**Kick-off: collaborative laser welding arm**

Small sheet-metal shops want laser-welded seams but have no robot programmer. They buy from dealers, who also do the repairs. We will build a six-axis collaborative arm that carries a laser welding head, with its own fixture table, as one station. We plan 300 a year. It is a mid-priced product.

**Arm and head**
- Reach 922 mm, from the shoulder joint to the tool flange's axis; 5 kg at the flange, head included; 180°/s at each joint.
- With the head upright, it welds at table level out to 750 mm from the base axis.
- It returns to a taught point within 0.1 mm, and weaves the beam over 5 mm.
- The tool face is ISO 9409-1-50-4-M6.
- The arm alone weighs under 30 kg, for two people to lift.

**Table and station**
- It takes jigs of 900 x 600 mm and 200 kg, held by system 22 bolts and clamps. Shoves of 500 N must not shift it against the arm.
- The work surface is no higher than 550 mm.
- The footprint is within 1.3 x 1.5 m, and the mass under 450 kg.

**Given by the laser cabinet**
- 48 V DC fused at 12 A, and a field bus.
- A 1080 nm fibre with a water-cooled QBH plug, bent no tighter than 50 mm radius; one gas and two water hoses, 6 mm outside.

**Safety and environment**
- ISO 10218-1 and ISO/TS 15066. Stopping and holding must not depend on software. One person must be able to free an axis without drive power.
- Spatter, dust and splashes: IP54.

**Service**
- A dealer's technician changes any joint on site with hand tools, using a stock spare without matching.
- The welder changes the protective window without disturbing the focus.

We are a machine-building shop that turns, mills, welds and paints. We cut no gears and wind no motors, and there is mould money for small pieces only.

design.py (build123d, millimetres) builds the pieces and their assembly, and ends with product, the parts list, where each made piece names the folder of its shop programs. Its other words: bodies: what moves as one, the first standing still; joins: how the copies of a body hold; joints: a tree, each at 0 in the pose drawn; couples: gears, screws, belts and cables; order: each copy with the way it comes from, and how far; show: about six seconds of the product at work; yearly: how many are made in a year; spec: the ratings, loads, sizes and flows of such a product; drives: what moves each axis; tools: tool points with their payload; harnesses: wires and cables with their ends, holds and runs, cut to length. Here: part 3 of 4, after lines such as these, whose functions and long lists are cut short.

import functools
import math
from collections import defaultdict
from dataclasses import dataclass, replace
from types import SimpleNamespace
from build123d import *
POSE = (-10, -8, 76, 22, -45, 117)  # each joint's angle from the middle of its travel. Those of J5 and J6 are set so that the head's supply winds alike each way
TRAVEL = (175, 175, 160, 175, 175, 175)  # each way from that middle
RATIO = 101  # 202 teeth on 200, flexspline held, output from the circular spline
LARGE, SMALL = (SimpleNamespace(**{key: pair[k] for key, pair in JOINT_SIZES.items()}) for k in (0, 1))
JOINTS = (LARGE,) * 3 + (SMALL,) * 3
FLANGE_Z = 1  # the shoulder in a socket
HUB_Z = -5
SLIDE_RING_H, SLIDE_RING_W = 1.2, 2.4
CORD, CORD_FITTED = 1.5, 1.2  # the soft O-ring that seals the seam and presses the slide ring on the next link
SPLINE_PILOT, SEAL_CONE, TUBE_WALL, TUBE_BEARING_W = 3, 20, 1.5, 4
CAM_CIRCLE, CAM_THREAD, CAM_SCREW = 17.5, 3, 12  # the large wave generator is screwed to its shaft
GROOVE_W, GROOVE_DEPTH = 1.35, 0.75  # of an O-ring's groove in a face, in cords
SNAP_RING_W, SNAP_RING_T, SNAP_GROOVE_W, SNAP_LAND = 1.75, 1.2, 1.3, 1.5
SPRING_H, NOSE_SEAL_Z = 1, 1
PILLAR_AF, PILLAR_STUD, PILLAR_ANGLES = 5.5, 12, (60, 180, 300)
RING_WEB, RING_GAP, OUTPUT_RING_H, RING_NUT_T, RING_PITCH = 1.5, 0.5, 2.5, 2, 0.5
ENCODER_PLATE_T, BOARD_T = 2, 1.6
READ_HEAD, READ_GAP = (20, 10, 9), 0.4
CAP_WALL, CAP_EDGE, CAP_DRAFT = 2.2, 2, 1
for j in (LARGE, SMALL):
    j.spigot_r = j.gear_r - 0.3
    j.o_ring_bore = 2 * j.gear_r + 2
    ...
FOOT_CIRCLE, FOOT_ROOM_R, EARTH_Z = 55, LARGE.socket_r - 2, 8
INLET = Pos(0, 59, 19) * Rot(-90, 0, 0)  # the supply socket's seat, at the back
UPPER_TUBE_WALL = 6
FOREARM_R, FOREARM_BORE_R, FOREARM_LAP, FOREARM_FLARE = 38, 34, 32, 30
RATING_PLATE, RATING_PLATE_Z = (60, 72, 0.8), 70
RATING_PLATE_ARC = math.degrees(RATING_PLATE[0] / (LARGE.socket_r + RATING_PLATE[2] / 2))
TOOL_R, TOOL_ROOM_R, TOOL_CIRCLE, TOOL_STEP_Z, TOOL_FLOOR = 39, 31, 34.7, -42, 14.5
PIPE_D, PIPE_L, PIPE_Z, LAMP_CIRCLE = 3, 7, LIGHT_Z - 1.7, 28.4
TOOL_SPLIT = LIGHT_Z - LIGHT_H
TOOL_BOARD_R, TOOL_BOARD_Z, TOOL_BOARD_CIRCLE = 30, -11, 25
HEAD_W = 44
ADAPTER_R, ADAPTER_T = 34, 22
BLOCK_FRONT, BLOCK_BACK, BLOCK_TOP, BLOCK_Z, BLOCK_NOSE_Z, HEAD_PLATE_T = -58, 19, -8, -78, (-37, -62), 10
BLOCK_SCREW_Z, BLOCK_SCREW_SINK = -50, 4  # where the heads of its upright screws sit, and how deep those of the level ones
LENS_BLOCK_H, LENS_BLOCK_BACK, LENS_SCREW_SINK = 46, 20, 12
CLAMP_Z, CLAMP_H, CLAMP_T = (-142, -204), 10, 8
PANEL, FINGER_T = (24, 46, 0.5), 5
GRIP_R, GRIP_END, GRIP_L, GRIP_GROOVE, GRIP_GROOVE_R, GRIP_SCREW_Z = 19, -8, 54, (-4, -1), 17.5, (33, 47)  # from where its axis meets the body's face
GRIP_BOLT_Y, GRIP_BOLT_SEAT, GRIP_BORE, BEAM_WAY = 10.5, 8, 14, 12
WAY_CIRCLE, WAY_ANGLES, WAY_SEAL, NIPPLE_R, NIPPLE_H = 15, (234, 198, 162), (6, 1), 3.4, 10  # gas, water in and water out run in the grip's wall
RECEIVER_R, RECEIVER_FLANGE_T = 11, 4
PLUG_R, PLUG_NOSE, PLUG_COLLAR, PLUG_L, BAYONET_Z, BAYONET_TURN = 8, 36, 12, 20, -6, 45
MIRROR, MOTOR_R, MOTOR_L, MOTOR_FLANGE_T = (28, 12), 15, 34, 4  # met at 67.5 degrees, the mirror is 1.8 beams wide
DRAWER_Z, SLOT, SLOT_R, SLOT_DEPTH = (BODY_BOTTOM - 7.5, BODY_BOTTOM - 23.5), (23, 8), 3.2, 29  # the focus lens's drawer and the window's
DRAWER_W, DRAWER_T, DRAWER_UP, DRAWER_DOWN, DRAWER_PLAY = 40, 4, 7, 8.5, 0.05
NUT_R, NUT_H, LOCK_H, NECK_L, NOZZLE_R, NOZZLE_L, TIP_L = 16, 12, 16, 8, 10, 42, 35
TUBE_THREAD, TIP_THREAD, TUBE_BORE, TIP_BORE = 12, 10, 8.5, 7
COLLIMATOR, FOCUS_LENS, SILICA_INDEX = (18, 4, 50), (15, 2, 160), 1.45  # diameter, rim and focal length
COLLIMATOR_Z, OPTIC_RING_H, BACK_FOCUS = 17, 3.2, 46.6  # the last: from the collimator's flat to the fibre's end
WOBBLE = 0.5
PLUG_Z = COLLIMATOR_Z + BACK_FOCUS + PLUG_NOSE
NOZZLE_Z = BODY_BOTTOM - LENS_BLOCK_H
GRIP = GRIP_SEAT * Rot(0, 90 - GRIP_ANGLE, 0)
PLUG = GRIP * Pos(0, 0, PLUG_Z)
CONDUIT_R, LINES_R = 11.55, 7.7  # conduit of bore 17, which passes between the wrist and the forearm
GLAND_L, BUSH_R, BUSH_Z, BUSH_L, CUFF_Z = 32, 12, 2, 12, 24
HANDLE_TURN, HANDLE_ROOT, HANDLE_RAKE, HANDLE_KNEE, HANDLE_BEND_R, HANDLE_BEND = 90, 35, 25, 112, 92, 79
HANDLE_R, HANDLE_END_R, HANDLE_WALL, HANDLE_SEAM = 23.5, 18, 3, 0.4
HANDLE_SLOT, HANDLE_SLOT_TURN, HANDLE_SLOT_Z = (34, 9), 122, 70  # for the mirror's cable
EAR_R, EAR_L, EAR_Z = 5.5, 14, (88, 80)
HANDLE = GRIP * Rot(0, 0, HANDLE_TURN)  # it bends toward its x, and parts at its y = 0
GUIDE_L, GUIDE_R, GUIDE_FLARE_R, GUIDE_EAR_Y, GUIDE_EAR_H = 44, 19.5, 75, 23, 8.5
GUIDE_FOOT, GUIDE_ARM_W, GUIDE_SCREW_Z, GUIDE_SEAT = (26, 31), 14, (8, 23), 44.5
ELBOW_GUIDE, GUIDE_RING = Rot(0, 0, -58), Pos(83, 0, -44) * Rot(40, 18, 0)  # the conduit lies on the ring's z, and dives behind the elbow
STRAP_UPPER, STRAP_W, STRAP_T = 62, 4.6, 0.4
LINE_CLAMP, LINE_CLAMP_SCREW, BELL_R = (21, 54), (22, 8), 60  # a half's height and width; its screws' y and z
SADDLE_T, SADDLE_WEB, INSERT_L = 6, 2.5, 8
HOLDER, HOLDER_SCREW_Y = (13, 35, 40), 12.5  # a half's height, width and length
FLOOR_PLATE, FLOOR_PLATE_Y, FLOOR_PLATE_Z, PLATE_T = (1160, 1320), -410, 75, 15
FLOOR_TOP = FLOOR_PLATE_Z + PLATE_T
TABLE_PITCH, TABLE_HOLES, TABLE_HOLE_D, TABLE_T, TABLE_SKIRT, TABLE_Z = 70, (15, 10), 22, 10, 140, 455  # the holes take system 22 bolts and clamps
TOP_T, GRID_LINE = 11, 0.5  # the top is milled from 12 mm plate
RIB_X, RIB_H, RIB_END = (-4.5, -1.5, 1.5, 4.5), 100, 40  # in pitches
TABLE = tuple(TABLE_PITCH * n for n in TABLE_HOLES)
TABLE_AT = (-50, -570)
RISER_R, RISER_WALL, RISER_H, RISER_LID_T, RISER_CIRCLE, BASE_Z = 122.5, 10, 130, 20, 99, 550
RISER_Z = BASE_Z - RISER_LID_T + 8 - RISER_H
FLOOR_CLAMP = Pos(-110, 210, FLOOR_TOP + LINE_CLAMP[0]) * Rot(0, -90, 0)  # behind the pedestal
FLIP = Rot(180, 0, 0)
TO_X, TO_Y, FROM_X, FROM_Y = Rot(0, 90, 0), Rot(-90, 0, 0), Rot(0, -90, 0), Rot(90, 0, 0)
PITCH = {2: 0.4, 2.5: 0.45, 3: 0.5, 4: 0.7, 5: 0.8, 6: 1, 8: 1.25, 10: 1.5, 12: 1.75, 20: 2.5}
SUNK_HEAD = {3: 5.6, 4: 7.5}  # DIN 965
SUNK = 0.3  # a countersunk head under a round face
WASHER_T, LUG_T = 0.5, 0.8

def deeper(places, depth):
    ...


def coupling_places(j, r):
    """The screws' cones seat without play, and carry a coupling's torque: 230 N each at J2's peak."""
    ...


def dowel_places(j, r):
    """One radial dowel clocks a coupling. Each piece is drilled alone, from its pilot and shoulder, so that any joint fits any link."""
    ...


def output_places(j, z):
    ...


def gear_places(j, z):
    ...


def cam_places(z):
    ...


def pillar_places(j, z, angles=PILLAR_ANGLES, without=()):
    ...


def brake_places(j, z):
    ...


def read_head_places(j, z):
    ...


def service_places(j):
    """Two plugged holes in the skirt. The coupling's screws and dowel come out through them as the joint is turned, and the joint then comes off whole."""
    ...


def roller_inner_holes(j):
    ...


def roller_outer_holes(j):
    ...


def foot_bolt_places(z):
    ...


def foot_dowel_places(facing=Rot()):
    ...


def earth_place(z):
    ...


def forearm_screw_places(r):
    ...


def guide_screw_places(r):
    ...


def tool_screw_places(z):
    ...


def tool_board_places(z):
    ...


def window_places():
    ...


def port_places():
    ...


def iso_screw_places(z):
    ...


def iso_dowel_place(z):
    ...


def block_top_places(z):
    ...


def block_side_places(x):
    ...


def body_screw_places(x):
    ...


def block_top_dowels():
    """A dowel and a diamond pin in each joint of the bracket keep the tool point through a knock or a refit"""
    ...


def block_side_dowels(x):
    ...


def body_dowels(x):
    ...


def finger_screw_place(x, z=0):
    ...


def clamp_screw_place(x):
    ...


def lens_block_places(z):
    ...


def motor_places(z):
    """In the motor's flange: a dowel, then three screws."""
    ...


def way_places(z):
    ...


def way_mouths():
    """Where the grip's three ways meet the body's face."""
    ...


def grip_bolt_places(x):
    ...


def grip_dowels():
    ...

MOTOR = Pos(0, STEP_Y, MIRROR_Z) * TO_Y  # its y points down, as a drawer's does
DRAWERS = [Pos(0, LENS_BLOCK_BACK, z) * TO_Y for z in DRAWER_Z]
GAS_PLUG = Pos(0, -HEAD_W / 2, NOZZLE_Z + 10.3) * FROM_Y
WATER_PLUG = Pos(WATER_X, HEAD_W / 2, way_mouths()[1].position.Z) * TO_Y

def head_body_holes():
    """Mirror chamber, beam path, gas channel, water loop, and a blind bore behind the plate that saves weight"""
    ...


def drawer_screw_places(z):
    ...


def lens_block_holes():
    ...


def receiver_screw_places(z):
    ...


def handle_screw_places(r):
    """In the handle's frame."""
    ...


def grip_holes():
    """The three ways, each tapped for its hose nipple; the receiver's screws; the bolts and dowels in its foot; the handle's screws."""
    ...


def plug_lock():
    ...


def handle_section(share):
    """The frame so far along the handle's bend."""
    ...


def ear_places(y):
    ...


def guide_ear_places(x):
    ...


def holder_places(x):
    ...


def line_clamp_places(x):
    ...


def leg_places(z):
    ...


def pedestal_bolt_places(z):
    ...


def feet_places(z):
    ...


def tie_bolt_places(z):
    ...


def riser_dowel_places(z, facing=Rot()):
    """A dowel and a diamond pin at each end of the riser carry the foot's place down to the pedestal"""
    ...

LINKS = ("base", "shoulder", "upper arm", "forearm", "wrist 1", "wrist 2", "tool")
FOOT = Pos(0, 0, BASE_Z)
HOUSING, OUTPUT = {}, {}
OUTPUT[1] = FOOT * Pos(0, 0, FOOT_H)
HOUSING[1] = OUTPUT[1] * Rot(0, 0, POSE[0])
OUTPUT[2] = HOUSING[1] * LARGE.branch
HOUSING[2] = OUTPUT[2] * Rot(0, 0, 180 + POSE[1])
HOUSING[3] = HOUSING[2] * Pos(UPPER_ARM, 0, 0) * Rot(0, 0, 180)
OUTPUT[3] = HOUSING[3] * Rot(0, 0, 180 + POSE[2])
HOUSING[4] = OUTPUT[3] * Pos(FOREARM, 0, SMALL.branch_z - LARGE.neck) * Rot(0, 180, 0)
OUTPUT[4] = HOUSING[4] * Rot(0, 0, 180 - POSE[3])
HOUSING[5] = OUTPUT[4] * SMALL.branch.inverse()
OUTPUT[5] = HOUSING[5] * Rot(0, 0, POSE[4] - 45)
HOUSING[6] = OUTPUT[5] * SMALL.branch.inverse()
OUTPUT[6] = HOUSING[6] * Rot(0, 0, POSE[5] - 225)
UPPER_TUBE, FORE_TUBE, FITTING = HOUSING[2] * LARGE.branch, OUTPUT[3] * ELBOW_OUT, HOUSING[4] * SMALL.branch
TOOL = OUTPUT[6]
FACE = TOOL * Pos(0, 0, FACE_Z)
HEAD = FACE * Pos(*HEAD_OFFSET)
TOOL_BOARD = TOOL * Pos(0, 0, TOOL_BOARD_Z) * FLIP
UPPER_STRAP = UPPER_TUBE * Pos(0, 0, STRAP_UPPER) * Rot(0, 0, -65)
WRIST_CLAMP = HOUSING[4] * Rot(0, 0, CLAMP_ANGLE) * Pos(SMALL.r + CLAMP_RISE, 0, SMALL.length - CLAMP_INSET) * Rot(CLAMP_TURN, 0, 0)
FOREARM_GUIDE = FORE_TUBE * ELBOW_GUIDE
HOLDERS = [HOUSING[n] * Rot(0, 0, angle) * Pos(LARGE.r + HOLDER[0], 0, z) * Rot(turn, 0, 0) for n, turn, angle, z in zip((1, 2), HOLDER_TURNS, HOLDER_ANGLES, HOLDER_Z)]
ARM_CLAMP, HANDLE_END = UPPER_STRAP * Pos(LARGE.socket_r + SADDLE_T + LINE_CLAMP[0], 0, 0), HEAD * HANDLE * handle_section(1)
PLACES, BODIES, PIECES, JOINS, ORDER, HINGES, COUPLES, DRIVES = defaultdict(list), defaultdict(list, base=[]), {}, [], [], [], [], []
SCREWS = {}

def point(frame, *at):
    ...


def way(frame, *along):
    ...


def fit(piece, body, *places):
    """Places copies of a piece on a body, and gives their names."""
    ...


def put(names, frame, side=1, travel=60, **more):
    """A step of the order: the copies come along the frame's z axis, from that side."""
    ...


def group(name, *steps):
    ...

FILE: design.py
def thread(male, d, pitch, z0, z1):
    return {"male": male, "d": d, "pitch": pitch, "from": [0, 0, z0], "to": [0, 0, z1]}


def bought(name, sold_as, material, finish, grams, **more):
    PIECES[name] = {"bought": sold_as, "material": material, "finish": finish, "grams": grams, **more}


def screws(kind, d, length, body, frame, places, travel=None, **more):
    """The steps that drive screws at these places; parallel ones go in together. Those of the ABS caps have a dry nylon locking patch.
    All others take medium thread locker, which is not listed as a join"""
    piece = f"{kind} M{d}x{length}"
    SCREWS[piece] = ({"Cap screw": "ISO4762", "Button screw": "ISO7380", "Countersunk screw": "DIN965", "Set screw": "ISO4026"}[kind], d, length)
    PIECES[piece] = {"bought": f"{SCREWS[piece][0]} M{d}x{length}"}
    if kind == "Countersunk screw":
        bought(piece, f"countersunk socket screw DIN 965 M{d} x {length}, steel 8.8", "steel 8.8", "zinc steel", round(0.006 * d * d * length, 1),
               threads=[thread(True, d, PITCH[d], (d - SUNK_HEAD[d]) / 2, -length)])
    steps = {}
    for place in places:
        step = put([], frame * place, 1, travel or length + 10, **more)
        steps.setdefault(tuple(round(v, 3) for v in step["from"]), step)["put"] += fit(piece, body, frame * place)
    return list(steps.values())


def join(kind, first, *others):
    JOINS.extend([first, other, kind] for other in others)


def dowels(d, length, body, frame, places, pressed_in, depth=None, kind="Dowel"):
    """The steps that press dowels so deep into the holes at these places: half their length, if no depth is given."""
    piece, steps = f"{kind} {d}x{length}", {}
    PIECES[piece] = {"bought": f"ISO2338 {d}x{length}"}
    if kind == "Pull dowel":
        bought(piece, f"dowel pin with extractor thread DIN 7979 D {d} x {length}, m6", "hardened steel", "steel", round(0.005 * d * d * length, 1))
    for place in places:
        step = put([], frame * place, 1, length + 10)
        steps.setdefault(tuple(round(v, 3) for v in step["from"]), step)["put"] += fit(piece, body, frame * place * Pos(0, 0, -(depth or length / 2)))
    join("press", pressed_in, *(name for step in steps.values() for name in step["put"]))
    return list(steps.values())


def diamond_pin(d, length, body, frame, place, datum, bonded_in, depth=None):
    """The step that bonds a diamond pin in. Its relief lies toward the datum, a dowel or a pilot, so that their distance may scatter."""
    piece, toward = f"Diamond pin {d}x{length}", (place.inverse() * datum).position
    bought(piece, f"diamond locating pin {d} x {length}, slip-fit shank, relieved head g6", "hardened steel", "steel", round(0.0055 * d * d * length, 1))
    pin = fit(piece, body, frame * place * Pos(0, 0, -(depth or length / 2)) * Rot(0, 0, math.degrees(math.atan2(toward.Y, toward.X))))
    join("glue", bonded_in, *pin)  # retaining compound, so that the pin is clocked before it sets
    return put(pin, frame * place, 1, length + 10)


def locate(d, length, body, frame, pair, held_in):
    """The steps that fit a dowel and a diamond pin."""
    return [*dowels(d, length, body, frame, pair[:1], held_in), diamond_pin(d, length, body, frame, pair[1], pair[0], held_in)]

def couple(j, body, frame, inner, **more):
    """The steps that dowel and screw the inner piece in the spigot at this frame."""
    steps = dowels(*j.dowel, body, frame, dowel_places(j, j.spigot_r - SUNK), inner, j.dowel[1], "Pull dowel")
    return [step | more for step in steps + screws("Countersunk screw", j.thread, j.coupling_screw, body, frame, coupling_places(j, j.spigot_r - SUNK))]


def joint_steps(n):
    """Places all of joint n. Gives the groups that are built aside (housing, gear) and the steps that couple, finish and close it."""
    j, frame, out = JOINTS[n - 1], HOUSING[n], OUTPUT[n]
    case, driven = (LINKS[n], LINKS[n - 1]) if n < 3 else (LINKS[n - 1], LINKS[n])
    rotor_body, grommets = f"J{n} rotor", "Elbow" if n == 3 else j.name  # the elbow's grommets grip the wrist's thinner bus

    def on(body, piece, z=0, turn=Rot(), size=j.name):
        return fit(f"{size} {piece}", body, (out if body == driven else frame) * Pos(0, 0, z) * turn)

    def pillars(level, z):
        return fit(f"Pillar M3x{j.pillars[level]}+{PILLAR_STUD}", case, *(frame * place for place in pillar_places(j, z)))

    housing, seal = on(case, "housing"), on(case, "shaft seal", j.gear_seat + j.seal_w, FLIP)
    stator = on(case, "stator", j.stack_z) + on(case, "windings", j.stack_z)
    seam_seal = on(case, "seam seal", SLIDE_RING_H + CORD_FITTED / 2)
    housing_group = group(f"J{n} housing", {"put": housing}, put(seal, frame, -1), put(stator, frame, 1, 80), put(seam_seal, frame, -1, 10))

    outer_ring, inner_ring = on(case, "roller bearing outer ring"), on(driven, "roller bearing inner ring")
    flexspline, spline, cam = on(case, "flexspline"), on(driven, "circular spline"), on(rotor_body, "wave generator")
    shaft, flange, tube = on(rotor_body, "motor shaft"), on(driven, "output flange"), on(driven, "cable tube")
    nose_seal, grommet = on(driven, "nose seal", NOSE_SEAL_Z), on(driven, "tube grommet", HUB_Z - 1, size=grommets)
    front = on(driven, "bearing outer ring", j.front_bearing_z) + on(rotor_body, "bearing inner ring", j.front_bearing_z)
    spline_seal = on(driven, "spline seal", j.spigot_h + GROOVE_DEPTH * j.spline_seal[1] / 2)
    hat_seal = on(case, "hat seal", j.gear_seat - GROOVE_DEPTH * j.hat_seal[1] / 2)
    cam_screws = screws("Cap screw", CAM_THREAD, CAM_SCREW, rotor_body, frame, cam_places(j.spigot_h + 0.3 + CAM_THREAD)) if j is LARGE else []
    output_screws = screws("Cap screw", j.thread, j.output_screw, driven, out, output_places(j, FLANGE_Z))
    # The bus is threaded through the bare tube on the bench; its grommet is then closed round it and pressed in. J1 gets both through the foot's open sole
    grip_bus = put(grommet, out, -1, 10)
    gear_groups = [
        group(f"J{n} output", {"put": flange}, put(tube, out, -1, 135), put(nose_seal, out, 1, 130), put(on(driven, "wave spring", j.front_bearing_z - SPRING_H), out, 1, 130)),
        group(f"J{n} gear", {"put": outer_ring + inner_ring + flexspline + spline + cam}, put(shaft, frame), *cam_screws, put(front, out, -1), put(spline_seal, out, -1, 20),
              put([f"@J{n} output"], out, -1, 130), *output_screws, put(hat_seal, frame, 1, 90), *[grip_bus] * (n > 1))]
    slide_ring = put(on(driven, "slide ring"), out, 1, 20)
    coupling = couple(j, driven, out, flange[0])

    rotor = on(rotor_body, "rotor", j.rotor_z)
    rear = on(case, "bearing outer ring", j.rear_bearing_z) + on(rotor_body, "bearing inner ring", j.rear_bearing_z)
    tube_bearing = on(case, "tube bearing outer ring", j.tube_bearing_z) + on(driven, "tube bearing inner ring", j.tube_bearing_z)
    board, board_grommet = on(case, "drive board", j.board_z), on(case, "board grommet", j.board_z, size=grommets)
    brake, read_head = on(case, "brake", j.brake_z), on(case, "encoder read head", j.encoder_z)
    encoder_group = group(f"J{n} encoder", {"put": on(case, "encoder plate")}, put(read_head, frame, -1),
                          *screws("Cap screw", 2, 8, case, frame, read_head_places(j, j.encoder_z - READ_HEAD[2] + 3)))
    spacers = fit("Board spacer" if j is LARGE else "Wrist board spacer", case, *(frame * place for place in pillar_places(j, j.board_z - j.spacer_h)))
    finish = [
        *screws("Cap screw", j.thread, j.gear_screw, case, frame, gear_places(j, j.deck - 0.5)), put(rotor, frame, 1, 80), put(on(case, "bearing plate"), frame),
        *screws("Cap screw", 3, PILLAR_STUD, case, frame, pillar_places(j, j.plate_z + j.plate_t, j.ribs, PILLAR_ANGLES)), put(pillars(0, j.plate_z + j.plate_t), frame),
        put(rear, frame), put(on(rotor_body, "snap ring", j.brake_z), frame),
        put(brake + on(rotor_body, "brake disc", j.brake_z), frame),
        *screws("Cap screw", j.brake_thread, j.brake_screw, case, frame, brake_places(j, j.brake_z + j.brake_h - 6)),
        put(on(rotor_body, "motor encoder ring", j.motor_ring_z), frame), put(on(rotor_body, "shaft nut", j.shaft_nut_z), frame),
        put(on(driven, "output encoder ring", j.output_ring_z), frame), put([f"@J{n} encoder"], frame), put(tube_bearing, frame),
        put(on(driven, "tube nut", j.tube_nut_z), frame), put(spacers, frame),
        put(board, frame), put(board_grommet, frame, 1, 20), put(pillars(1, j.board_z + BOARD_T), frame)]
    seats, ports = pillar_places(j, j.cap_z + j.cap_h - CAP_WALL), [frame * place for place in service_places(j)]
    plugs = fit(f"{j.name} service plug", case, *ports)
    close = [
        put(on(case, "cap ring", j.length), frame, 1, 25), put(on(case, "cap", j.cap_z), frame, 1, 25), put(fit("Sealing washer", case, *(frame * seat for seat in seats)), frame, 1, 10),
        *screws("Button screw", 3, 8, case, frame, deeper(seats, -WASHER_T)), *(put([name], port, 1, 10) for name, port in zip(plugs, ports))]

    join("press", housing[0], seal[0], *plugs)
    join("glue", housing[0], stator[0])
    join("glue", tube[0], flange[0])
    join("press", flange[0], nose_seal[0])
    join("press", tube[0], grommet[0])
    join("press", shaft[0], front[1], *cam * (j is SMALL))
    join("glue", shaft[0], rotor[0], rear[1])  # anaerobic retainer; of medium strength at the bearing, which a puller takes off cold
    sense = -1 if n == 4 else 1
    # The ranges are the bare arm's. In the station the controller narrows them, to keep clear of table, pedestal and the arm itself
    line = {"type": "hinge", "at": point(frame, 0, 0, j.teeth_z), "axis": way(frame, 0, 0, sense)}
    HINGES.insert(n - 1, {"name": f"J{n}", "on": LINKS[n - 1], "moves": LINKS[n], **line, "range": [-TRAVEL[n - 1] - POSE[n - 1], TRAVEL[n - 1] - POSE[n - 1]]})
    HINGES.append({"name": rotor_body, "on": case, "moves": rotor_body, **line})
    COUPLES.append({"follows": rotor_body, "drive": f"J{n}", "ratio": -RATIO if n < 3 else RATIO, "between": cam + (flexspline if n < 3 else spline), "unit": True})
    DRIVES.append({"joint": f"J{n}", "by": [stator[0], rotor[0]], "rated": j.rated, "peak": j.peak, "speed": 180, "brake": True})
    return SimpleNamespace(aside=[housing_group, *gear_groups, encoder_group], couple=[slide_ring, put([f"@J{n} gear"], out, 1, 30), *coupling, *[grip_bus] * (n == 1)],
                           finish=finish, close=close, threaded_after=hat_seal[0] if n > 1 else coupling[-1]["put"][0],
                           board=board[0], grommet=grommet[0], board_grommet=board_grommet[0], rotor=rotor[0], windings=stator[1], brake=brake[0], read_head=read_head[0])


def station_steps(base_joint):
    world, table = Location(), Pos(*TABLE_AT, TABLE_Z - TABLE_SKIRT / 2)
    floor_plate, top = fit("Floor plate", "base", Pos(0, 0, FLOOR_PLATE_Z)), fit("Table top", "base", Pos(*TABLE_AT, TABLE_Z - TOP_T))
    long_skirts = fit("Long skirt", "base", *(table * Rot(0, 0, a) * Pos(0, TABLE_T - TABLE[1] / 2) * FROM_Y for a in (0, 180)))
    short_skirts = fit("Short skirt", "base", *(table * Rot(0, 0, a) * Pos(0, TABLE_T - TABLE[0] / 2) * FROM_Y for a in (90, 270)))
    legs, plugs = fit("Leg", "base", *leg_places(FLOOR_TOP)), fit("Leg plug", "base", *leg_places(FLOOR_TOP))
    foot, column = fit("Pedestal foot", "base", Pos(0, 0, FLOOR_TOP)), fit("Pedestal", "base", Pos(0, 0, FLOOR_TOP + PLATE_T))
    head, lid = fit("Pedestal head", "base", Pos(0, 0, RISER_Z - PLATE_T)), fit("Riser lid", "base", FOOT)
    ribs = fit("Table rib", "base", *(Pos(*TABLE_AT, TABLE_Z - TOP_T) * Pos(k * TABLE_PITCH - TABLE_T / 2, 0) * Rot(0, 0, 90) * FROM_Y for k in RIB_X))
    join("weld", top[0], *long_skirts, *short_skirts, *ribs, *legs)  # MIG fillets
    join("weld", column[0], *foot, *head)
    for leg, plug in zip(legs, plugs):
        join("weld", leg, plug)
    feet, nuts = fit("Levelling foot", "base", *feet_places(0)), fit("Lock nut", "base", *feet_places(FLOOR_PLATE_Z - 10))
    return [
        *(group(name, {"put": [name]}, put([nut], world, 1, 30)) for name, nut in zip(feet, nuts)),
        group("lid", {"put": lid}, *locate(8, 20, "base", FOOT, foot_dowel_places(), lid[0])),
        group("foot", {"put": fit("Foot", "base", FOOT)}, put(fit("Supply socket", "base", FOOT * INLET), INLET), *screws("Cap screw", 4, 8, "base", FOOT, [earth_place(EARTH_Z - LUG_T)]),
              *base_joint.couple, put(["@lid"], world, -1), *screws("Cap screw", 8, 35, "base", FOOT, foot_bolt_places(-RISER_LID_T))),
        group("table", {"put": top}, *(put(names, world, -1) for names in (legs, plugs, long_skirts, short_skirts, ribs))),
        group("pedestal", {"put": foot}, put(column, world), put(head, world)),
        {"put": floor_plate}, *(put([f"@{name}"], world, -1, 20) for name in feet), put(["@table"], world),
        *screws("Cap screw", 12, 30, "base", world, [place * FLIP for place in leg_places(FLOOR_PLATE_Z)]),
        put(["@pedestal"], world), *screws("Cap screw", 12, 30, "base", world, pedestal_bolt_places(FLOOR_TOP + PLATE_T)),
        *locate(5, 12, "base", world, riser_dowel_places(RISER_Z), head[0]), put(fit("Riser", "base", Pos(0, 0, RISER_Z)), world),
        *locate(5, 12, "base", world, riser_dowel_places(RISER_Z + RISER_H), "Riser-1"), put(["@foot"], world), *screws("Cap screw", 10, 150, "base", FOOT, tie_bolt_places(-7))]


def arm_steps(joint):
    steps = [  # the gear goes on the link below, and the housing slides over it
        put(["@J1 housing"], OUTPUT[1], 1, 130), *joint[1].finish, *joint[2].couple, put(["@J2 housing"], OUTPUT[2], 1, 130), *joint[2].finish]

    lower, upper = fit("Collar", "upper arm", UPPER_TUBE, HOUSING[3] * LARGE.branch)
    steps += [
        put(fit("Upper tube", "upper arm", UPPER_TUBE), UPPER_TUBE), *couple(LARGE, "upper arm", UPPER_TUBE, "Upper tube-1"), put([lower], UPPER_TUBE, 1, 290), put([upper], UPPER_TUBE),
        put(["@J3 housing"], UPPER_TUBE), *couple(LARGE, "upper arm", HOUSING[3] * LARGE.branch, "Upper tube-1", aside={upper: [-25 * v for v in way(UPPER_TUBE, 0, 0, 1)]}),
        group("elbow", {"put": fit("Elbow", "forearm", OUTPUT[3])}, *joint[3].couple),
        put(["@elbow"], OUTPUT[3], -1, 130), *joint[3].finish, put(fit("Forearm tube", "forearm", FORE_TUBE), FORE_TUBE),
        *screws("Countersunk screw", 3, 10, "forearm", FORE_TUBE, forearm_screw_places(FOREARM_R - SUNK)),
        group("wrist root", {"put": ["@J4 housing"]}, put(fit("Forearm fitting", "forearm", FITTING), FITTING), *couple(SMALL, "forearm", FITTING, "Forearm fitting-1")),
        put(["@wrist root"], FORE_TUBE), *screws("Countersunk screw", 3, 12, "forearm", FITTING, forearm_screw_places(SMALL.r - SUNK))]
    join("glue", "Forearm tube-1", "Elbow-1")
    for n, carried in ((4, ["@J5 housing"]), (5, ["@J6 housing"]), (6, fit("Tool neck", "tool", TOOL))):  # the next link brings the gear with it
        steps += [group(f"{LINKS[n]} unit", {"put": carried}, *joint[n].couple),
                  put([f"@{LINKS[n]} unit"], OUTPUT[n], -1, 100), *joint[n].finish]
    return steps


def tool_steps():
    socket, *buttons = (TOOL * place for place in port_places())
    windows = [TOOL * place for place in deeper(window_places(), 0.1)]
    pipes = fit("Light pipe", "tool", *windows)
    join("glue", "Tool neck-1", "Light ring-1", *pipes)  # clear silicone seals the windows; the flange's face gets liquid gasket, which is not listed
    return [
        put(fit("Tool board", "tool", TOOL_BOARD), TOOL, -1), *screws("Cap screw", 2.5, 5, "tool", TOOL, tool_board_places(TOOL_BOARD_Z - BOARD_T)),
        *(put([pipe], window, 1, 12) for pipe, window in zip(pipes, windows)), put(fit("Light ring", "tool", TOOL * Pos(0, 0, TOOL_SPLIT)), TOOL, -1),
        group("flange", {"put": fit("Tool flange", "tool", TOOL)}, put(fit("Tool socket", "tool", socket), socket), *(put(fit("Button", "tool", at), at) for at in buttons)),
        put(["@flange"], TOOL, -1), *screws("Cap screw", 3, 25, "tool", TOOL, tool_screw_places(TOOL_STEP_Z + 6.5), travel=50)]


def head_steps():
    def on(piece, *places):
        return fit(piece, "tool", *(HEAD * place for place in places or [Pos()]))

    def cap_screws(d, length, places):
        return screws("Cap screw", d, length, "tool", HEAD, places)

    def set_screws(d, length, places, tip):
        return screws("Set screw", d, length, "tool", HEAD, deeper(places, tip - length))

    def pins(d, length, places, pressed_in):
        return locate(d, length, "tool", HEAD, places, pressed_in)

    def drawer(name, optic, place, z):
        """Its group, and the steps that fit it. No optic is glued: each lies under its ring."""
        body, ring = on(name, place), on("Window ring", Pos(0, 0, z + FOCUS_LENS[1] / 2))
        join("press", *ring, *body)
        aside = group(name, {"put": body}, put(on("Drawer seal", place * Pos(0, 0, -CORD_FITTED / 2)), back, -1), put(on(optic, Pos(0, 0, z - FOCUS_LENS[1] / 2)), HEAD),
                      put(ring, HEAD), put(on("Drawer knob", place * Pos(0, 0, DRAWER_T)), back))
        return aside, [put([f"@{name}"], back), *cap_screws(3, 10, [place * seat for seat in drawer_screw_places(DRAWER_T)])]

    grip, back, outside = HEAD * GRIP, HEAD * TO_Y, -HEAD_W / 2 - HEAD_PLATE_T
    side, tube_z = HEAD * TO_X, NOZZLE_Z - NUT_H - LOCK_H - NECK_L
    gas_plug, water_plug = set_screws(3, 3, [GAS_PLUG], 2.7), set_screws(5, 5, [WATER_PLUG], 4.7)
    (lens_group, lens_steps), (window_group, window_steps) = map(drawer, ("Lens drawer", "Window drawer"), ("Focus lens", "Window"), DRAWERS, DRAWER_Z)
    join("glue", "Lens block-1", *gas_plug[0]["put"])  # the gas way's face joint gets liquid gasket, which is not listed
    join("glue", "Head body-1", *water_plug[0]["put"])
    HINGES.append({"name": "wobble", "type": "hinge", "on": "tool", "moves": "mirror", "at": point(HEAD * MOTOR, 0, 0, -MOTOR_L), "axis": way(back, 0, 0, 1), "range": [-WOBBLE, WOBBLE]})
    DRIVES.append({"joint": "wobble", "by": ["Mirror motor-1", "Mirror-1"], "rated": 0.01, "peak": 0.04, "speed": 2400})
    return [
        group("grip", {"put": on("Grip", GRIP)}, put(on("Hose nipple", *(GRIP * place for place in way_places(GRIP_L))), grip, 1, 20),
              put(on("Collimator", GRIP * Pos(0, 0, COLLIMATOR_Z) * FLIP), grip), put(on("Collimator ring", GRIP * Pos(0, 0, COLLIMATOR_Z)), grip), put(on("Fibre receiver", PLUG), grip),
              *cap_screws(3, 10, [GRIP * place for place in receiver_screw_places(GRIP_L + RECEIVER_FLANGE_T)])),
        group("nozzle", {"put": on("Nozzle tube", Pos(0, 0, tube_z))}, put(on("Nozzle lock", Pos(0, 0, NOZZLE_Z - NUT_H)), HEAD), put(on("Nozzle tip", Pos(0, 0, tube_z - NOZZLE_L)), HEAD, -1)),
        lens_group, window_group,
        group("head", {"put": on("Lens block")}, put(on("Head body"), HEAD), *cap_screws(3, 40, lens_block_places(NOZZLE_Z + LENS_SCREW_SINK)), *gas_plug, *water_plug,
              *pins(3, 10, grip_dowels(), "Head body-1"), *dowels(3, 10, "tool", HEAD * MOTOR, motor_places(0)[:1], "Head body-1", 6),
              *pins(6, 16, body_dowels(-HEAD_W / 2), "Head body-1"), put(on("Head plate"), HEAD * FROM_X), *cap_screws(5, 20, body_screw_places(outside)),
              put(on("Head clamp", *(Pos(0, 0, z) for z in CLAMP_Z)), back, -1), *cap_screws(4, 20, [Pos(0, 0, z) * clamp_screw_place(outside) for z in CLAMP_Z]),
              *cap_screws(3, 10, [finger_screw_place(HEAD_W / 2 + FINGER_T, z) for z in CLAMP_Z]), *lens_steps, *window_steps,
              put(on("Mirror motor", MOTOR) + fit("Mirror", "mirror", HEAD * MOTOR), back), *screws("Cap screw", 3, 10, "tool", HEAD * MOTOR, motor_places(MOTOR_FLANGE_T)[1:]),
              put(on("Way seal", *deeper(way_mouths(), GROOVE_DEPTH * WAY_SEAL[1] / 2)), side, 1, 10), put(["@grip"], side), *cap_screws(4, 16, grip_bolt_places(GRIP_BOLT_SEAT)),
              put(on("Nozzle nut", Pos(0, 0, NOZZLE_Z)), HEAD, -1), put(["@nozzle"], HEAD, -1)),
        group("adapter", {"put": fit("Adapter", "tool", FACE)}, diamond_pin(6, 16, "tool", FACE, iso_dowel_place(0)[0] * FLIP, Pos(), "Adapter-1", 9)),
        put(["@adapter"], FACE, -1), *screws("Cap screw", 6, 30, "tool", FACE, iso_screw_places(-ADAPTER_T)),
        group("block", {"put": on("Head block")}, *pins(6, 16, block_top_dowels(), "Head block-1"), *pins(6, 16, block_side_dowels(-HEAD_W / 2), "Head block-1")),
        put(["@block"], HEAD, -1), *screws("Cap screw", 6, 40, "tool", HEAD, block_top_places(BLOCK_SCREW_Z), 80), put(["@head"], HEAD * FROM_X),
        *cap_screws(6, 50, block_side_places(HEAD_W / 2 - BLOCK_SCREW_SINK)),
        put(on("Fibre plug", PLUG), grip, turn={"at": point(grip, 0, 0, 0), "axis": way(grip, 0, 0, 1), "angle": BAYONET_TURN}),
        *set_screws(3, 3, plug_lock().on(PLUG).places, RECEIVER_R + 0.5 - PLUG_R)]


def bolt_ears(body, frame, places):
    nuts = [frame * place * FLIP for place in deeper(places, EAR_L)]
    return [*screws("Cap screw", 4, 20, body, frame, places), put(fit("Nut M4", body, *nuts), nuts[0], 1, 8)]


def with_inserts(piece, body, frame, places):
    """The steps that press inserts into a printed piece, and then set it on the arm along the frame's x."""
    base, inserts = fit(piece, body, frame), fit("Insert M4", body, *places)
    join("press", *base, *inserts)
    return [group(piece.lower(), {"put": base}, put(inserts, places[0], 1, 20)), put([f"@{piece.lower()}"], frame * TO_X, 1, 30)]


def supply_steps():
    """The rating plate and the lower halves of handle, guides and clamps go on first. The head's supply is laid in them, and each bush and upper half then closes round it."""
    handle, saddle = HEAD * HANDLE, fit("Clamp saddle", "upper arm", UPPER_STRAP)
    sign = fit("Rating plate", "upper arm", UPPER_TUBE * Rot(0, 0, 270 - RATING_PLATE_ARC / 2) * Pos(0, -LARGE.socket_r, RATING_PLATE_Z) * FROM_Y)
    strap, inserts = fit("Upper arm strap", "upper arm", UPPER_STRAP), fit("Insert M4", "upper arm", *(ARM_CLAMP * place for place in line_clamp_places(-LINE_CLAMP[0])))
    clamps, (back, front) = (("upper arm", ARM_CLAMP), ("base", FLOOR_CLAMP)), (fit(f"Handle {side}", "tool", handle) for side in ("back", "front"))
    join("glue", "Upper tube-1", *sign)
    join("tie", *strap, "Upper tube-1", *saddle)
    join("press", *saddle, *inserts)
    steps = [put(sign, UPPER_TUBE * FROM_X, 1, 20), group("saddle", {"put": saddle}, put(inserts, ARM_CLAMP * TO_X, 1, 20)), put(["@saddle"], ARM_CLAMP * TO_X), {"put": strap, "in_place": "tied"}]
    rings = (WRIST_CLAMP, FOREARM_GUIDE * GUIDE_RING)
    for name, ring in zip(("Wrist clamp", "Forearm guide"), rings):
        steps += with_inserts(name, "forearm", ring, [ring * place for place in guide_ear_places(0)])
    steps += screws("Cap screw", 4, 16, "forearm", FOREARM_GUIDE, guide_screw_places(GUIDE_SEAT))
    join("glue", "Small housing-1", "Wrist clamp-1")  # structural acrylic, as under the holders
    for body, frame in zip(LINKS[1:], HOLDERS):
        steps += with_inserts(f"{body.capitalize()} holder", body, frame, [frame * place for place in holder_places(0)])
        join("glue", f"Large housing-{LINKS.index(body)}", f"{body.capitalize()} holder-1")
    steps += [*(put(fit("Line clamp", body, frame * Rot(0, 0, 180)), frame * TO_X) for body, frame in clamps),
              put(front, handle * FROM_Y, 1, 30), *screws("Button screw", 4, 10, "tool", handle, handle_screw_places(GRIP_R + HANDLE_WALL - 0.5)),
              put(fit("Line bush", "tool", HANDLE_END), handle * TO_Y, 1, 30),
              {"put": back, "path": [[20 * v for v in way(handle, 0, 1, 0)], [150 * v for v in way(handle, 0, 0, 1)]]}, *bolt_ears("tool", handle, ear_places(-EAR_L / 2))]
    limiter = fit("Bend limiter", "tool", HANDLE_END)
    join("snap", *limiter, *front, *back)
    steps.append(put(limiter, HANDLE_END, 1, 15))
    for ring in rings:
        steps += [put(fit("Guide cap", "forearm", ring), ring * TO_X), *screws("Cap screw", 4, 16, "forearm", ring, guide_ear_places(GUIDE_EAR_H))]
    for body, frame in zip(LINKS[1:], HOLDERS):
        steps += [put(fit("Holder cap", body, frame), frame * TO_X, 1, 20), *screws("Cap screw", 4, 20, body, frame, holder_places(HOLDER[0]))]
    for body, frame in clamps:
        steps += [*(put(fit(piece, body, frame), frame * TO_X, 1, 30) for piece in ("Line bush", "Line clamp")), *screws("Cap screw", 4, 50, body, frame, line_clamp_places(LINE_CLAMP[0]))]
    return steps


JOINT = {n: joint_steps(n) for n in range(1, 7)}
ORDER += [step for n in JOINT for step in JOINT[n].aside] + station_steps(JOINT[1])
ORDER += arm_steps(JOINT) + tool_steps() + [step for n in JOINT for step in JOINT[n].close] + head_steps() + supply_steps()

# ---------------------------------------------------------------- Pieces
WHITE, BLACK, GREY, BRIGHT = "#f1f0ec paint", "#2b2b2d anodised aluminium", "#6b6b6a paint", "aluminium"
CAST, WROUGHT, STEEL = "aluminium A356", "aluminium 6061-T6", "mild steel S235"


def threads_of(groups):
    return [{"male": False, "d": holes.thread, "pitch": holes.pitch, "from": point(place, 0, 0, 0), "to": point(place, 0, 0, -holes.thread_depth)}
            for holes in groups if holes.thread for place in holes.places]


def made(name, material, finish, **more):
    PIECES[name] = {"folder": name.lower().replace(" ", "_"), "material": material, "finish": finish, **more}


for k, j in enumerate((LARGE, SMALL)):
    gear = ("strain wave reducer, high torque hat type 25 with sealed crossed roller bearing, 100 to 1, average to 140 N m, 87 N m at 2000 rpm, peak 204 N m",
            "strain wave reducer, high torque hat type 14 with sealed crossed roller bearing, 100 to 1, average to 14 N m, 10 N m at 2000 rpm, peak 36 N m")[k]
    motor = ("frameless torque motor 85 x 18, bore 36, 48 V, 1.9 N m, 3100 rpm", "frameless torque motor 50 x 8, bore 26, 48 V, 0.25 N m, 5000 rpm")[k]
    brake = ("hollow spring-applied brake 2.3 N m, 48 V 5 W, 82 x 13", "hollow spring-applied brake 0.3 N m, 48 V 4 W, 50 x 11")[k]
    encoder = f"double magnetic ring encoder {2 * j.encoder_r}, 5 V, motor ring 16 bit, output ring absolute 19 bit"
    tube_bearing = ("thin section ball bearing 6704 ZZ, 20 x 27 x 4", "thin section ball bearing 6702 ZZ, 15 x 21 x 4")[k]
    for name, material, finish in (
            ("housing", CAST, WHITE), ("cap", "ABS", "#f1f0ec plastic"), ("cap ring", "silicone", "#f0661e rubber"), ("slide ring", "PTFE", "#9a9a98 plastic"),
            ("output flange", "aluminium 7075-T6", BRIGHT), ("cable tube", "stainless steel 304", "stainless steel"), ("motor shaft", "steel C45", "steel"),
            ("bearing plate", WROUGHT, BRIGHT), ("encoder plate", WROUGHT, BRIGHT), ("drive board", "FR4", "green"),
            ("shaft nut", "stainless steel 303", "stainless steel"), ("tube nut", "stainless steel 303", "stainless steel")):
        made(f"{j.name} {name}", material, finish)
    for name, sold_as, material, finish, grams in (
            ("circular spline", gear, "ductile iron", "grey steel", (165, 38)), ("flexspline", gear, "alloy steel", "bright steel", (145, 52)),
            ("wave generator", gear, "bearing steel", "bright steel", (160, 26)), ("roller bearing inner ring", gear, "bearing steel", "bright steel", (335, 100)),
            ("roller bearing outer ring", gear, "bearing steel", "grey steel", (535, 220)), ("stator", motor, "laminated silicon steel", "steel", (228, 42)),
            ("windings", motor, "copper, potted", "copper", (150, 34)), ("rotor", motor, "steel ring with neodymium magnets, on a light alloy hub", "nickel", (218, 32)),
            ("brake", brake, "steel and copper", "blackened steel", (390, 115)), ("brake disc", brake, "steel with friction lining", "dark grey", (41, 11)),
            ("motor encoder ring", encoder, "steel", "black", (17, 11)), ("output encoder ring", encoder, "steel", "black", (23, 15)),
            ("encoder read head", encoder, "PBT", "brown plastic", (5, 5)),
            ("tube bearing inner ring", tube_bearing, "bearing steel", "steel", (2.5, 1.7)), ("tube bearing outer ring", tube_bearing, "bearing steel", "steel", (3.4, 1.9)),
            ("shaft seal", f"shaft seal {2 * j.track_r} x {2 * j.seal_r:g} x {j.seal_w}, NBR", "rubber NBR", "black rubber", (11, 4)),
            ("nose seal", f"shaft seal {2 * j.journal_r:g} x {2 * j.nose_seal_r:g} x {j.nose_seal_w}, NBR", "rubber NBR", "black rubber", (2, 1)),
            ("snap ring", f"circlip, narrow snap ring SW {2 * j.journal_r:g} x {SNAP_RING_T} for a shaft", "spring steel", "blackened steel", (1.3, 0.9)),
            ("service plug", f"flush blanking plug {j.service_d} x 4.5, silicone", "silicone", "#f1f0ec rubber", (0.3, 0.15))):
        bought(f"{j.name} {name}", sold_as, material, finish, grams[k])
    bought(f"{j.name} wave spring", f"wave spring washer for a {2 * j.bearing_r:g} bore, free height 2.5, {(60, 30)[k]} N at {SPRING_H}", "spring steel", "steel", (1, 0.5)[k], flexible=True)
    PIECES[f"{j.name} roller bearing inner ring"]["threads"] = threads_of(roller_inner_holes(j))
    PIECES[f"{j.name} roller bearing outer ring"]["threads"] = threads_of(roller_outer_holes(j))
    PIECES[f"{j.name} snap ring"]["flexible"] = True
    for name, (bore, cord) in (("seam", (j.o_ring_bore, CORD)), ("hat", j.hat_seal), ("spline", j.spline_seal)):
        PIECES[f"{j.name} {name} seal"] = {"bought": f"ORING {bore}x{cord}"}
    for ring in ("inner", "outer"):
        PIECES[f"{j.name} bearing {ring} ring"] = {"bought": ("BEARING 6805", "BEARING 6803")[k]}
    for length in j.pillars:
        bought(f"Pillar M3x{length}+{PILLAR_STUD}", f"male-female hexagon standoff M3 x {length} + {PILLAR_STUD}, 5.5 across flats, steel", "steel", "nickel", round(0.2 * length, 1),
               threads=[thread(True, 3, 0.5, 0, -PILLAR_STUD), thread(False, 3, 0.5, length, length - 7.5)])
    for piece, nut, d, z in (("motor shaft", "shaft nut", j.flats, j.shaft_nut_z), ("cable tube", "tube nut", j.tube_thread, j.tube_nut_z)):
        PIECES[f"{j.name} {piece}"]["threads"] = [thread(True, d, RING_PITCH, z - RING_PITCH, z + RING_NUT_T)]
        PIECES[f"{j.name} {nut}"]["threads"] = [thread(False, d, RING_PITCH, 0, RING_NUT_T)]

for name, j, bore in (("Large", LARGE, LARGE.bundle_d), ("Elbow", LARGE, SMALL.bundle_d), ("Small", SMALL, SMALL.bundle_d)):
    bought(f"{name} tube grommet", f"slit gripping grommet {2 * (j.tube_r - TUBE_WALL):g} x {bore}", "rubber NBR", "black rubber", 1.2 if j is LARGE else 0.4)
    bought(f"{name} board grommet", f"slit gripping grommet {j.board_hole} x {bore}, groove 1.6", "rubber NBR", "black rubber", 0.6 if j is LARGE else 0.3)
for name, j, grams in (("Board spacer", LARGE, 0.2), ("Wrist board spacer", SMALL, 0.3)):
    bought(name, f"aluminium round spacer M3 x {j.spacer_h}, plain, outside 6", "aluminium", BRIGHT, grams)

for names, material, finish in (
        (("Elbow",), CAST, WHITE), (("Foot", "Upper tube", "Forearm tube"), WROUGHT, WHITE), (("Collar",), "rubber EPDM", "#9c9da1 rubber"), (("Bend limiter",), "rubber EPDM", "#2e2e30 rubber"),
        (("Forearm fitting", "Tool neck", "Tool flange", "Adapter", "Head clamp", "Head body", "Lens block", "Window drawer", "Riser", "Riser lid"), WROUGHT, BRIGHT),
        (("Head block", "Head plate", "Grip"), WROUGHT, BLACK), (("Light ring",), "PC", "clear"), (("Tool board",), "FR4", "green"),
        (("Nozzle nut", "Nozzle lock", "Nozzle tube"), "stainless steel 303", "stainless steel"), (("Nozzle tip",), "copper", "copper"),
        (("Handle front", "Handle back", "Forearm guide", "Guide cap", "Wrist clamp", "Clamp saddle", "Shoulder holder", "Upper arm holder", "Holder cap"), "PA12", "#363638 plastic"),
        (("Line clamp",), "PA6", "#363638 plastic"), (("Rating plate",), "aluminium 5052-H32", BRIGHT),
        (("Floor plate", "Pedestal", "Pedestal foot", "Pedestal head"), STEEL, GREY),
        (("Table top", "Long skirt", "Short skirt", "Table rib", "Leg", "Leg plug"), STEEL, "#6b6b6a steel")):  # phosphated and oiled: paint would burn, and insulate the work
    for name in names:
        made(name, material, finish)
PIECES["Lens drawer"] = {**PIECES["Window drawer"], "finish": BLACK}  # its colour tells it from the window's
PIECES["Head body"]["threads"] = threads_of(head_body_holes())
PIECES["Lens block"]["threads"] = threads_of(lens_block_holes())
PIECES["Grip"]["threads"] = threads_of(grip_holes())
PIECES["Nozzle nut"]["threads"] = [thread(True, 16, 1, 1.6, 5.5), thread(False, TUBE_THREAD, 1, -NUT_H, 5.5)]
PIECES["Nozzle lock"]["threads"] = [thread(False, TUBE_THREAD, 1, -LOCK_H, 0)]
PIECES["Nozzle tube"]["threads"] = [thread(True, TUBE_THREAD, 1, 1.6, NECK_L + LOCK_H + NUT_H + 1.5), thread(False, TIP_THREAD, 1, -NOZZLE_L, TIP_THREAD + 2 - NOZZLE_L)]
PIECES["Nozzle tip"]["threads"] = [thread(True, TIP_THREAD, 1, 1.6, TIP_THREAD)]
bought("Supply socket", "circular connector M17, 5 pins and earth, panel thread M20x1.5, 60 V, 14 A", "nickel brass", "nickel", 45, threads=[thread(True, 20, 1.5, 0, -14)])
bought("Tool socket", "circular connector M12 A, 8 pins, short panel socket, thread M12x1, 30 V, 2 A", "brass", "brass", 10, threads=[thread(True, 12, 1, 0, -10)])
bought("Button", "short panel push button 12 mm, momentary, sealed, with leads, 24 V 0.1 A", "stainless steel 304", "grey steel", 6, threads=[thread(True, 12, 1, 0, -11)])
bought("Light pipe", f"round light pipe {PIPE_D} x {PIPE_L}, clear polycarbonate", "PC", "clear", 0.06)
bought("Levelling foot", "levelling foot M20 x 70, steel base 76, 1500 kg", "steel", "zinc steel", 830, threads=[thread(True, 20, 2.5, 21, FLOOR_TOP - 0.5)])
bought("Upper arm strap", f"ball-lock cable tie {STRAP_W} x 360, black-coated stainless steel, 900 N", "stainless steel 304", "black plastic", 4, flexible=True)
bought("Line bush", f"slit gripping grommet {2 * BUSH_R} x {2 * LINES_R:g}, {BUSH_L} long, for a split cable clamp", "rubber NBR", "black rubber", 4)
bought("Mirror motor", "galvanometer motor with driver and mirror 28 x 12, barrel 30, 15 V 1 A", "steel and aluminium", BLACK, 230)
bought("Mirror", "galvanometer motor with driver and mirror 28 x 12, barrel 30, 15 V 1 A", "steel, coated silica", "chrome", 3)
for name, (d, _, focal_length), grams in (("Collimator", COLLIMATOR, 2.3), ("Focus lens", FOCUS_LENS, 0.8)):
    bought(name, f"plano-convex lens {d}, f {focal_length}, fused silica, coated for 1080 nm", "glass", "clear", grams)
for name, d in (("Window ring", FOCUS_LENS[0]), ("Collimator ring", COLLIMATOR[0])):
    bought(name, f"spring-energised PTFE face seal for a {d} bore, {OPTIC_RING_H} high", "PTFE", "white plastic", 0.4, flexible=True)
bought("Window", "protective window 15 x 2, fused silica", "glass", "clear", 0.8)
bought("Drawer seal", "O-ring, FKM, cord 1.5, 18 inside when round", "rubber FKM", "black rubber", 0.2)
bought("Drawer knob", "knurled knob 12 x 12 with a stud M3 x 6", "stainless steel 303", "stainless steel", 5, threads=[thread(True, 3, 0.5, 0, -6)])
bought("Fibre receiver", "flanged QBH receiver with bayonet, dust seal and interlock bridge", "stainless steel 303", "stainless steel", 115, threads=threads_of([plug_lock()]))
bought("Fibre plug", "water-cooled QBH fibre plug, 3 kW", "stainless steel", "stainless steel", 90)
bought("Hose nipple", "hose nipple M5 with sealing ring and clamping sleeve, for 6 x 4 tube", "nickel brass", "nickel", 2.5, threads=[thread(True, 5, 0.8, 0, -4)])
PIECES["Way seal"] = {"bought": f"ORING {WAY_SEAL[0]}x{WAY_SEAL[1]}"}
PIECES["Nut M4"], PIECES["Insert M4"] = {"bought": "ISO4032 M4"}, {"bought": f"INSERT M4x{INSERT_L}"}
PIECES["Lock nut"], PIECES["Sealing washer"] = {"bought": "ISO4035 M20"}, {"bought": "NYLON M3"}

# ---------------------------------------------------------------- Wiring
# Rails: two 48 V lines come from the control cabinet through the supply socket, whose earth pin has its own screw in the foot.
#   +48V feeds the bridges and the tool. The cabinet has its 12 A slow fuse and the braking shunt, and the controller keeps the axes' sum under these 576 W.
#   J3's board passes it to the wrist through a 6.3 A fuse: three drives at their rated torque and speed take 4.3 A, the tool 0.8 A.
#   ENABLE, fused at 1 A in the cabinet, is the only feed of the brake coils (0.25 A fuse each) and the gate drivers; it carries 0.8 A, and no motor can feed it.
#   The stop button's contactors open both lines: the bridges go dead and the brakes fall in, whatever the processors do.
#   The cabinet's release button feeds ENABLE alone from a battery, so that one person can lift a brake and move that axis without drive power.
#   Each drive board steps down 12 V 0.3 A (gates) and 5 V 0.3 A (encoders 0.1 A, 3.3 V logic 0.1 A); the tool board 24 V 1.5 A (light ring, tool socket with a 2 A fuse), 5 V and 3.3 V.
#   The braking shunt holds +48V under 51 V. The 5 V and 12 V converters stand 100 V, the 24 V one 60 V, and each board has a suppressor on the lines that feed it.
# Bus: the power pair and, twisted, CAN with ENABLE run from board to board through each joint's cable tube, and wind up between its two grommets.
#   Each length is a finished lead with two small plugs at an end, which pass the bare tube and the board one after the other.
#   It is threaded, and its tube grommet or its pad is closed, while the coupling is still open. The later pieces go on over its tails, which are plugged last.
# In each joint: motor on the three half bridges (J3), brake on its switch (J4), both encoders on the SPI port (J5).
# Tool end: socket on J2, guide and store buttons on J3 and J4. Head: fibre, water, gas and the mirror motor's cable come from the laser cabinet in the sleeve.
HARNESSES = []
DATA_LINES = (("CANH", "yellow", 0.05), ("CANL", "green", 0.05), ("ENABLE", "orange", 0.8))


def plug(board, ref, **more):
    return {"board": board, "ref": ref, **more}


def lead(copy, frame, pitch, by="lead"):
    """Wires that leave a unit along the frame's z, in a row along its y."""
    return {"on": copy, "by": by, "at": point(frame, 0, 0, 0), "out": way(frame, 0, 0, 1), "row": way(frame, 0, 1, 0), "pitch": pitch}


def hold(copy, frame, *at):
    """The copy closes round the lead as it is put in."""
    return {"by": copy, "at": point(frame, *at), "along": way(frame, 0, 0, 1), "after": copy}


def points(frame, *places):
    return [point(frame, *at) for at in places]


def unit_leads(name, after, unit, socket, length, route, wires):
    HARNESSES.append({"name": name, "after": after, "ends": {"unit": unit, "board": socket}, "runs": [["unit", length, *route, "board"]],
                      "wires": [[net, f"unit.{k}", f"board.{k}", size, amps] for k, (net, size, amps) in enumerate(wires, 1)]})


def over_the_edge(j, ref, y):
    """Up through the gap beside the plates, and over the board's edge to a socket."""
    x, top, (socket_x, socket_y) = j.wire_gap + 4.5, j.board_z + BOARD_T, j.sockets[ref]
    if ref in ("J2", "J3"):  # side entry
        return [(x + 1, y, j.encoder_z), (x - 0.5, socket_y, top + 1)]
    return [(x - 1, y, j.board_z - 2), (x - 2, y, top + 11), ((x + socket_x) / 2 - 1, (y + socket_y) / 2, top + 16)]


def joint_wiring(n):
    j, frame, unit, large = JOINTS[n - 1], HOUSING[n], JOINT[n], n < 4
    exit_z, brake_z, head_z, aside = j.stack_z + j.stack + j.winding / 2, j.brake_z + 3, j.encoder_z - READ_HEAD[2] / 2, 0.58 * j.wire_gap
    y = j.sockets["J3"][1]
    unit_leads(f"J{n} motor", unit.rotor, lead(unit.windings, frame * Pos(j.stator_r - 2, 2, exit_z) * TO_X, 3 if large else 2.4), plug(unit.board, "J3", after=unit.board_grommet), j.free["motor"],
               points(frame, (j.barrel_r + 3, 3, exit_z + 3), *over_the_edge(j, "J3", y)),
               [(net, f"AWG{16 if large else 22} silicone {colour}", 12 if large else 2.4) for net, colour in zip("UVW", ("brown", "blue", "white"))])
    unit_leads(f"J{n} brake", unit.board_grommet, lead(unit.brake, frame * Rot(0, 0, -35) * Pos(j.brake_r, 0, brake_z) * TO_X, 1.3), plug(unit.board, "J4"), j.free["brake"],
               points(frame, (j.wire_gap + 3, -aside, brake_z + 6), *over_the_edge(j, "J4", -aside)), [("COIL", "AWG26 silicone red", 0.13), ("BRAKE", "AWG26 silicone grey", 0.13)])
    nets = zip(("+5V", "GND", "SCK", "MISO", "CS_MOTOR", "CS_OUTPUT"), ("red", "black", "yellow", "green", "white", "blue"))
    unit_leads(f"J{n} encoder", unit.board_grommet, lead(unit.read_head, frame * Pos(READ_HEAD[0] / 2, j.encoder_r + 4.5, head_z) * TO_X, 0.9), plug(unit.board, "J5"), j.free["encoder"],
               points(frame, (j.wire_gap - 1, aside + 1, head_z), *over_the_edge(j, "J5", aside)), [(net, f"AWG30 silicone {colour}", 0.03) for net, colour in nets])


def twisted(*via):
    return {"via": list(via), "cover": "twisted"}


def bus_plugs(name, board, power, data, after):
    return {end: plug(board, ref, keyed="by its length", after=after) for end, ref in ((name, power), (f"{name} data", data))}


def through_tube(n, power="J1", lengths=None):
    """The bus from joint n's board out through its cable tube: its ends, holds and runs."""
    j, frame, unit = JOINTS[n - 1], HOUSING[n], JOINT[n]
    (power_length, data_length), (x, y) = lengths or j.free["bow"], j.sockets["J6"]
    holds = {f"board {n}": hold(unit.board_grommet, frame, 0, 0, j.board_z + BOARD_T / 2), f"tube {n}": hold(unit.grommet, OUTPUT[n], 0, 0, HUB_Z + 0.25)}
    return bus_plugs(f"J{n}", unit.board, power, "J6", unit.board_grommet), holds, [
        [f"J{n}", power_length, point(frame, -3, j.sockets[power][1] / 2, j.board_z + 13), f"board {n}"],
        twisted(f"J{n} data", data_length, point(frame, x / 2, y / 2, j.board_z + 16), f"board {n}"), twisted(f"board {n}", j.free["tube"], f"tube {n}")]


def branch_way(n, ref):
    """From a socket on joint n's board down beside the plates into its branch."""
    j = JOINTS[n - 1]
    y = j.sockets[ref][1]
    return points(HOUSING[n], *over_the_edge(j, ref, 0.8 * y)[::-1], (j.wire_gap + 10, 0.7 * y, j.branch_z + 18))


def through_branch(n, to, lengths=None, after=None):
    """The bus from joint n's board to a neighbouring joint's tube or, with lengths, into an arm, where the power pair lies in braid."""
    power_length, data_length = lengths or JOINTS[n - 1].free["branch"]
    power = [f"J{n}", power_length, *branch_way(n, "J2"), to]
    return bus_plugs(f"J{n}", JOINT[n].board, "J2", "J7", after or JOINT[n].board_grommet), {}, [{"via": power, "cover": "braid"} if lengths else power, twisted(f"J{n} data", data_length, *branch_way(n, "J7"), to)]


def bus(name, after, amps, size, holds={}, runs=(), plus="+48V", **sides):
    """One length of the bus between two sides; size: AWG of its power pair."""
    (a, (ends_a, holds_a, runs_a)), (b, (ends_b, holds_b, runs_b)) = sides.items()
    power = [[net, f"{a}.{k}", f"{b}.{k}", f"AWG{size} silicone {colour}", amps] for k, (net, colour) in enumerate((("GND", "black"), (plus, "red")), 1)]
    data = [[net, f"{a}.{k + 2}" if a == "supply" else f"{a} data.{k}", f"{b} data.{k}", f"AWG26 silicone {colour}", load] for k, (net, colour, load) in enumerate(DATA_LINES, 1)]
    HARNESSES.append({"name": name, "after": after, "ends": ends_a | ends_b, "holds": holds_a | holds | holds_b, "runs": [*runs_a, *runs, *runs_b], "wires": power + data})


def pad(copy, frame, r, z):
    """An adhesive pad that holds the bus to the inside of a tube, near its open end."""
    return {"pad": {**hold("tape", frame, 0, r, z), "on": copy, "after": copy}}


for n in JOINT:
    joint_wiring(n)
SUPPLY = lead("Supply socket-1", FOOT * INLET * Pos(0, 0, -14) * FLIP * Rot(0, 0, 90), 3)
HARNESSES.append({
    "name": "Earth", "after": "Cap screw M4x8-1", "runs": [["socket", 84, point(FOOT, 10, 5, 9), "screw"]], "wires": [["PE", "socket.1", "screw.1", "AWG16 silicone green-yellow"]],
    "ends": {"socket": lead("Supply socket-1", FOOT * INLET * Pos(0, 5, -14) * FLIP, 2.6),
             "screw": {"on": "Cap screw M4x8-1", "by": "ring M4", "at": point(FOOT * earth_place(EARTH_Z), 0, 0, 0), "out": [0, 1, 0], "row": [0, 0, -1]}}})
bus("Base bus", JOINT[1].threaded_after, 12, 16, supply=({"supply": SUPPLY}, {}, [twisted("supply", 62, point(FOOT, 0, 14, 20), "tube 1")]), J1=through_tube(1))
bus("Shoulder bus", JOINT[2].threaded_after, 12, 16, J1=through_branch(1, "tube 2", after="@J2 gear"), J2=through_tube(2))
bus("Upper arm bus", "Upper tube-1", 12, 16, pad("Upper tube-1", UPPER_TUBE, LARGE.socket_r - UPPER_TUBE_WALL - 3.5, 220),
    J2=through_branch(2, "pad", (330, 355), "Upper tube-1"), J3=through_branch(3, "pad", (165, 190)))
bus("Forearm bus", JOINT[3].threaded_after, 5.1, 20, pad("Forearm tube-1", FORE_TUBE, FOREARM_BORE_R - 3, 185), [twisted("tube 3", 330, point(OUTPUT[3], 40, 8, -62), "pad")],
    "WRIST>+48V", J3=through_tube(3, "J8", (38, 38)), J4=through_branch(4, "pad", (145, 170)))
bus("Wrist 1 bus", JOINT[4].threaded_after, 3.7, 20, J4=through_tube(4), J5=through_branch(5, "tube 4"))
bus("Wrist 2 bus", JOINT[5].threaded_after, 2.3, 20, J5=through_tube(5), J6=through_branch(6, "tube 5"))
bus("Tool bus", JOINT[6].threaded_after, 0.8, 20, J6=through_tube(6), tool=(bus_plugs("tool", "Tool board-1", "J1", "J5", "Tool board-1"), {}, [
    ["tube 6", 46, *points(TOOL_BOARD, (1, -1, 6), (8, -8, 15)), "tool"], twisted("tube 6", 48, *points(TOOL_BOARD, (-1, 0, 6), (-5, -11, 17)), "tool data")]))
SOCKET_BACK, GUIDE_BACK, STORE_BACK = (TOOL * place * Pos(0, 0, -depth) * FLIP for place, depth in zip(port_places(), (10, 11, 11)))
TOOL_LINES = zip(("TOOL", "GND", "DI0", "DI1", "DO0", "DO1", "AI", "AO"), ("white", "brown", "green", "yellow", "grey", "pink", "blue", "red"))
unit_leads("Tool socket", "Tool board-1", lead("Tool socket-1", SOCKET_BACK, 1.15), plug("Tool board-1", "J2"), 75, points(TOOL, (5, 18, -33), (-6, 8, -34)),
           [(net, f"AWG26 silicone {colour}", 1.5 if k < 2 else 0.1) for k, (net, colour) in enumerate(TOOL_LINES)])
for k, (net, back, loop) in enumerate((("GUIDE", GUIDE_BACK, [(10, -8, -35), (22, -8, -35), (12, -16, -34)]), ("STORE", STORE_BACK, [(-12, 0, -35), (-14, 20, -35), (-22, 10, -33)]))):
    unit_leads(f"{net.title()} button", "Tool board-1", lead(f"Button-{k + 1}", back, 1.2), plug("Tool board-1", f"J{k + 3}", keyed="by its colour"), 75, points(TOOL, *loop),
               [(net, f"AWG28 silicone {('white', 'blue')[k]}", 0.01), ("GND", "AWG28 silicone black", 0.01)])

# The head's supply lies loose in a smooth-covered conduit, and is held on the links so that each loop serves the whole travel of its own joints:
#   from the handle's bend limiter over the wrist to the wrist clamp (J4 to J6), along the forearm to its guide, from there to the upper arm's clamp (J3),
#   then in a close sleeve between the holders behind the two housings (J2) and down to the clamp behind the pedestal (J1), and on over the floor in conduit
# The lines are gripped only by the bushes at the conduit's two ends, so that the wrist's twist spreads over its whole length.
# The lines end open: the cabinet with laser source, chiller, gas valve, interlocks and controller is left out
SHOULDER = FOOT * Rot(0, 0, POSE[0])
THROUGH_SLOT = points(HEAD * GRIP * Rot(0, 0, HANDLE_SLOT_TURN), (HANDLE_R - 1, 0, HANDLE_SLOT_Z - 4), (WAY_CIRCLE + 1, 0, PLUG_Z))
WRIST_LOOP = points(SHOULDER, (325, -310, 558), (362, -220, 585), (365, -135, 635), (318, -78, 700), (235, -78, 755), (155, -128, 776), (85, -195, 768), (18, -268, 750))
FOREARM_BOW = points(SHOULDER, (-95, -325, 740), (-140, -265, 730), (-130, -190, 720), (-100, -120, 710), (-60, -55, 690), (-40, 5, 655))
ELBOW_LOOP = points(SHOULDER, (-65, 75, 570), (-70, 140, 520), (-35, 195, 465), (30, 190, 415), (85, 150, 365), (105, 100, 300))
SHOULDER_LOOP = points(SHOULDER, (100, 75, 50), (92, 120, 20), (80, 178, 20), (62, 222, 52), (44, 236, 108), (24, 214, 160), (2, 168, 190), (-18, 116, 190), (-36, 74, 163))
TAIL = points(FOOT, (-75, 45, 63), (-145, 75, -20), (-225, 240, -200), (-255, 410, -420), (-215, 570, -535), (-90, 630, -540), (45, 530, -530), (55, 340, -450))


def hose_end(copy, place):
    return lead(copy, HEAD * GRIP * place, 1, "fitting")


def in_handle(k):
    """A hose's way along the handle's bend, on its own side of the fibre."""
    return [point(HEAD * HANDLE * handle_section(share) * Rot(0, 0, WAY_ANGLES[k] - HANDLE_TURN), r, 0, 0) for share, r in ((0.3, 14), (0.7, 8))]


def gland(name, frame, bush, half):
    """The bush grips the lines, and the half that closes over it grips the conduit's end."""
    return {name: hold(bush, frame, 0, 0, BUSH_Z + BUSH_L / 2), f"{name} cuff": hold(half, frame, 0, 0, CUFF_Z)}


HOSE = {"kind": "black PU hose 6x4", "d": 6}
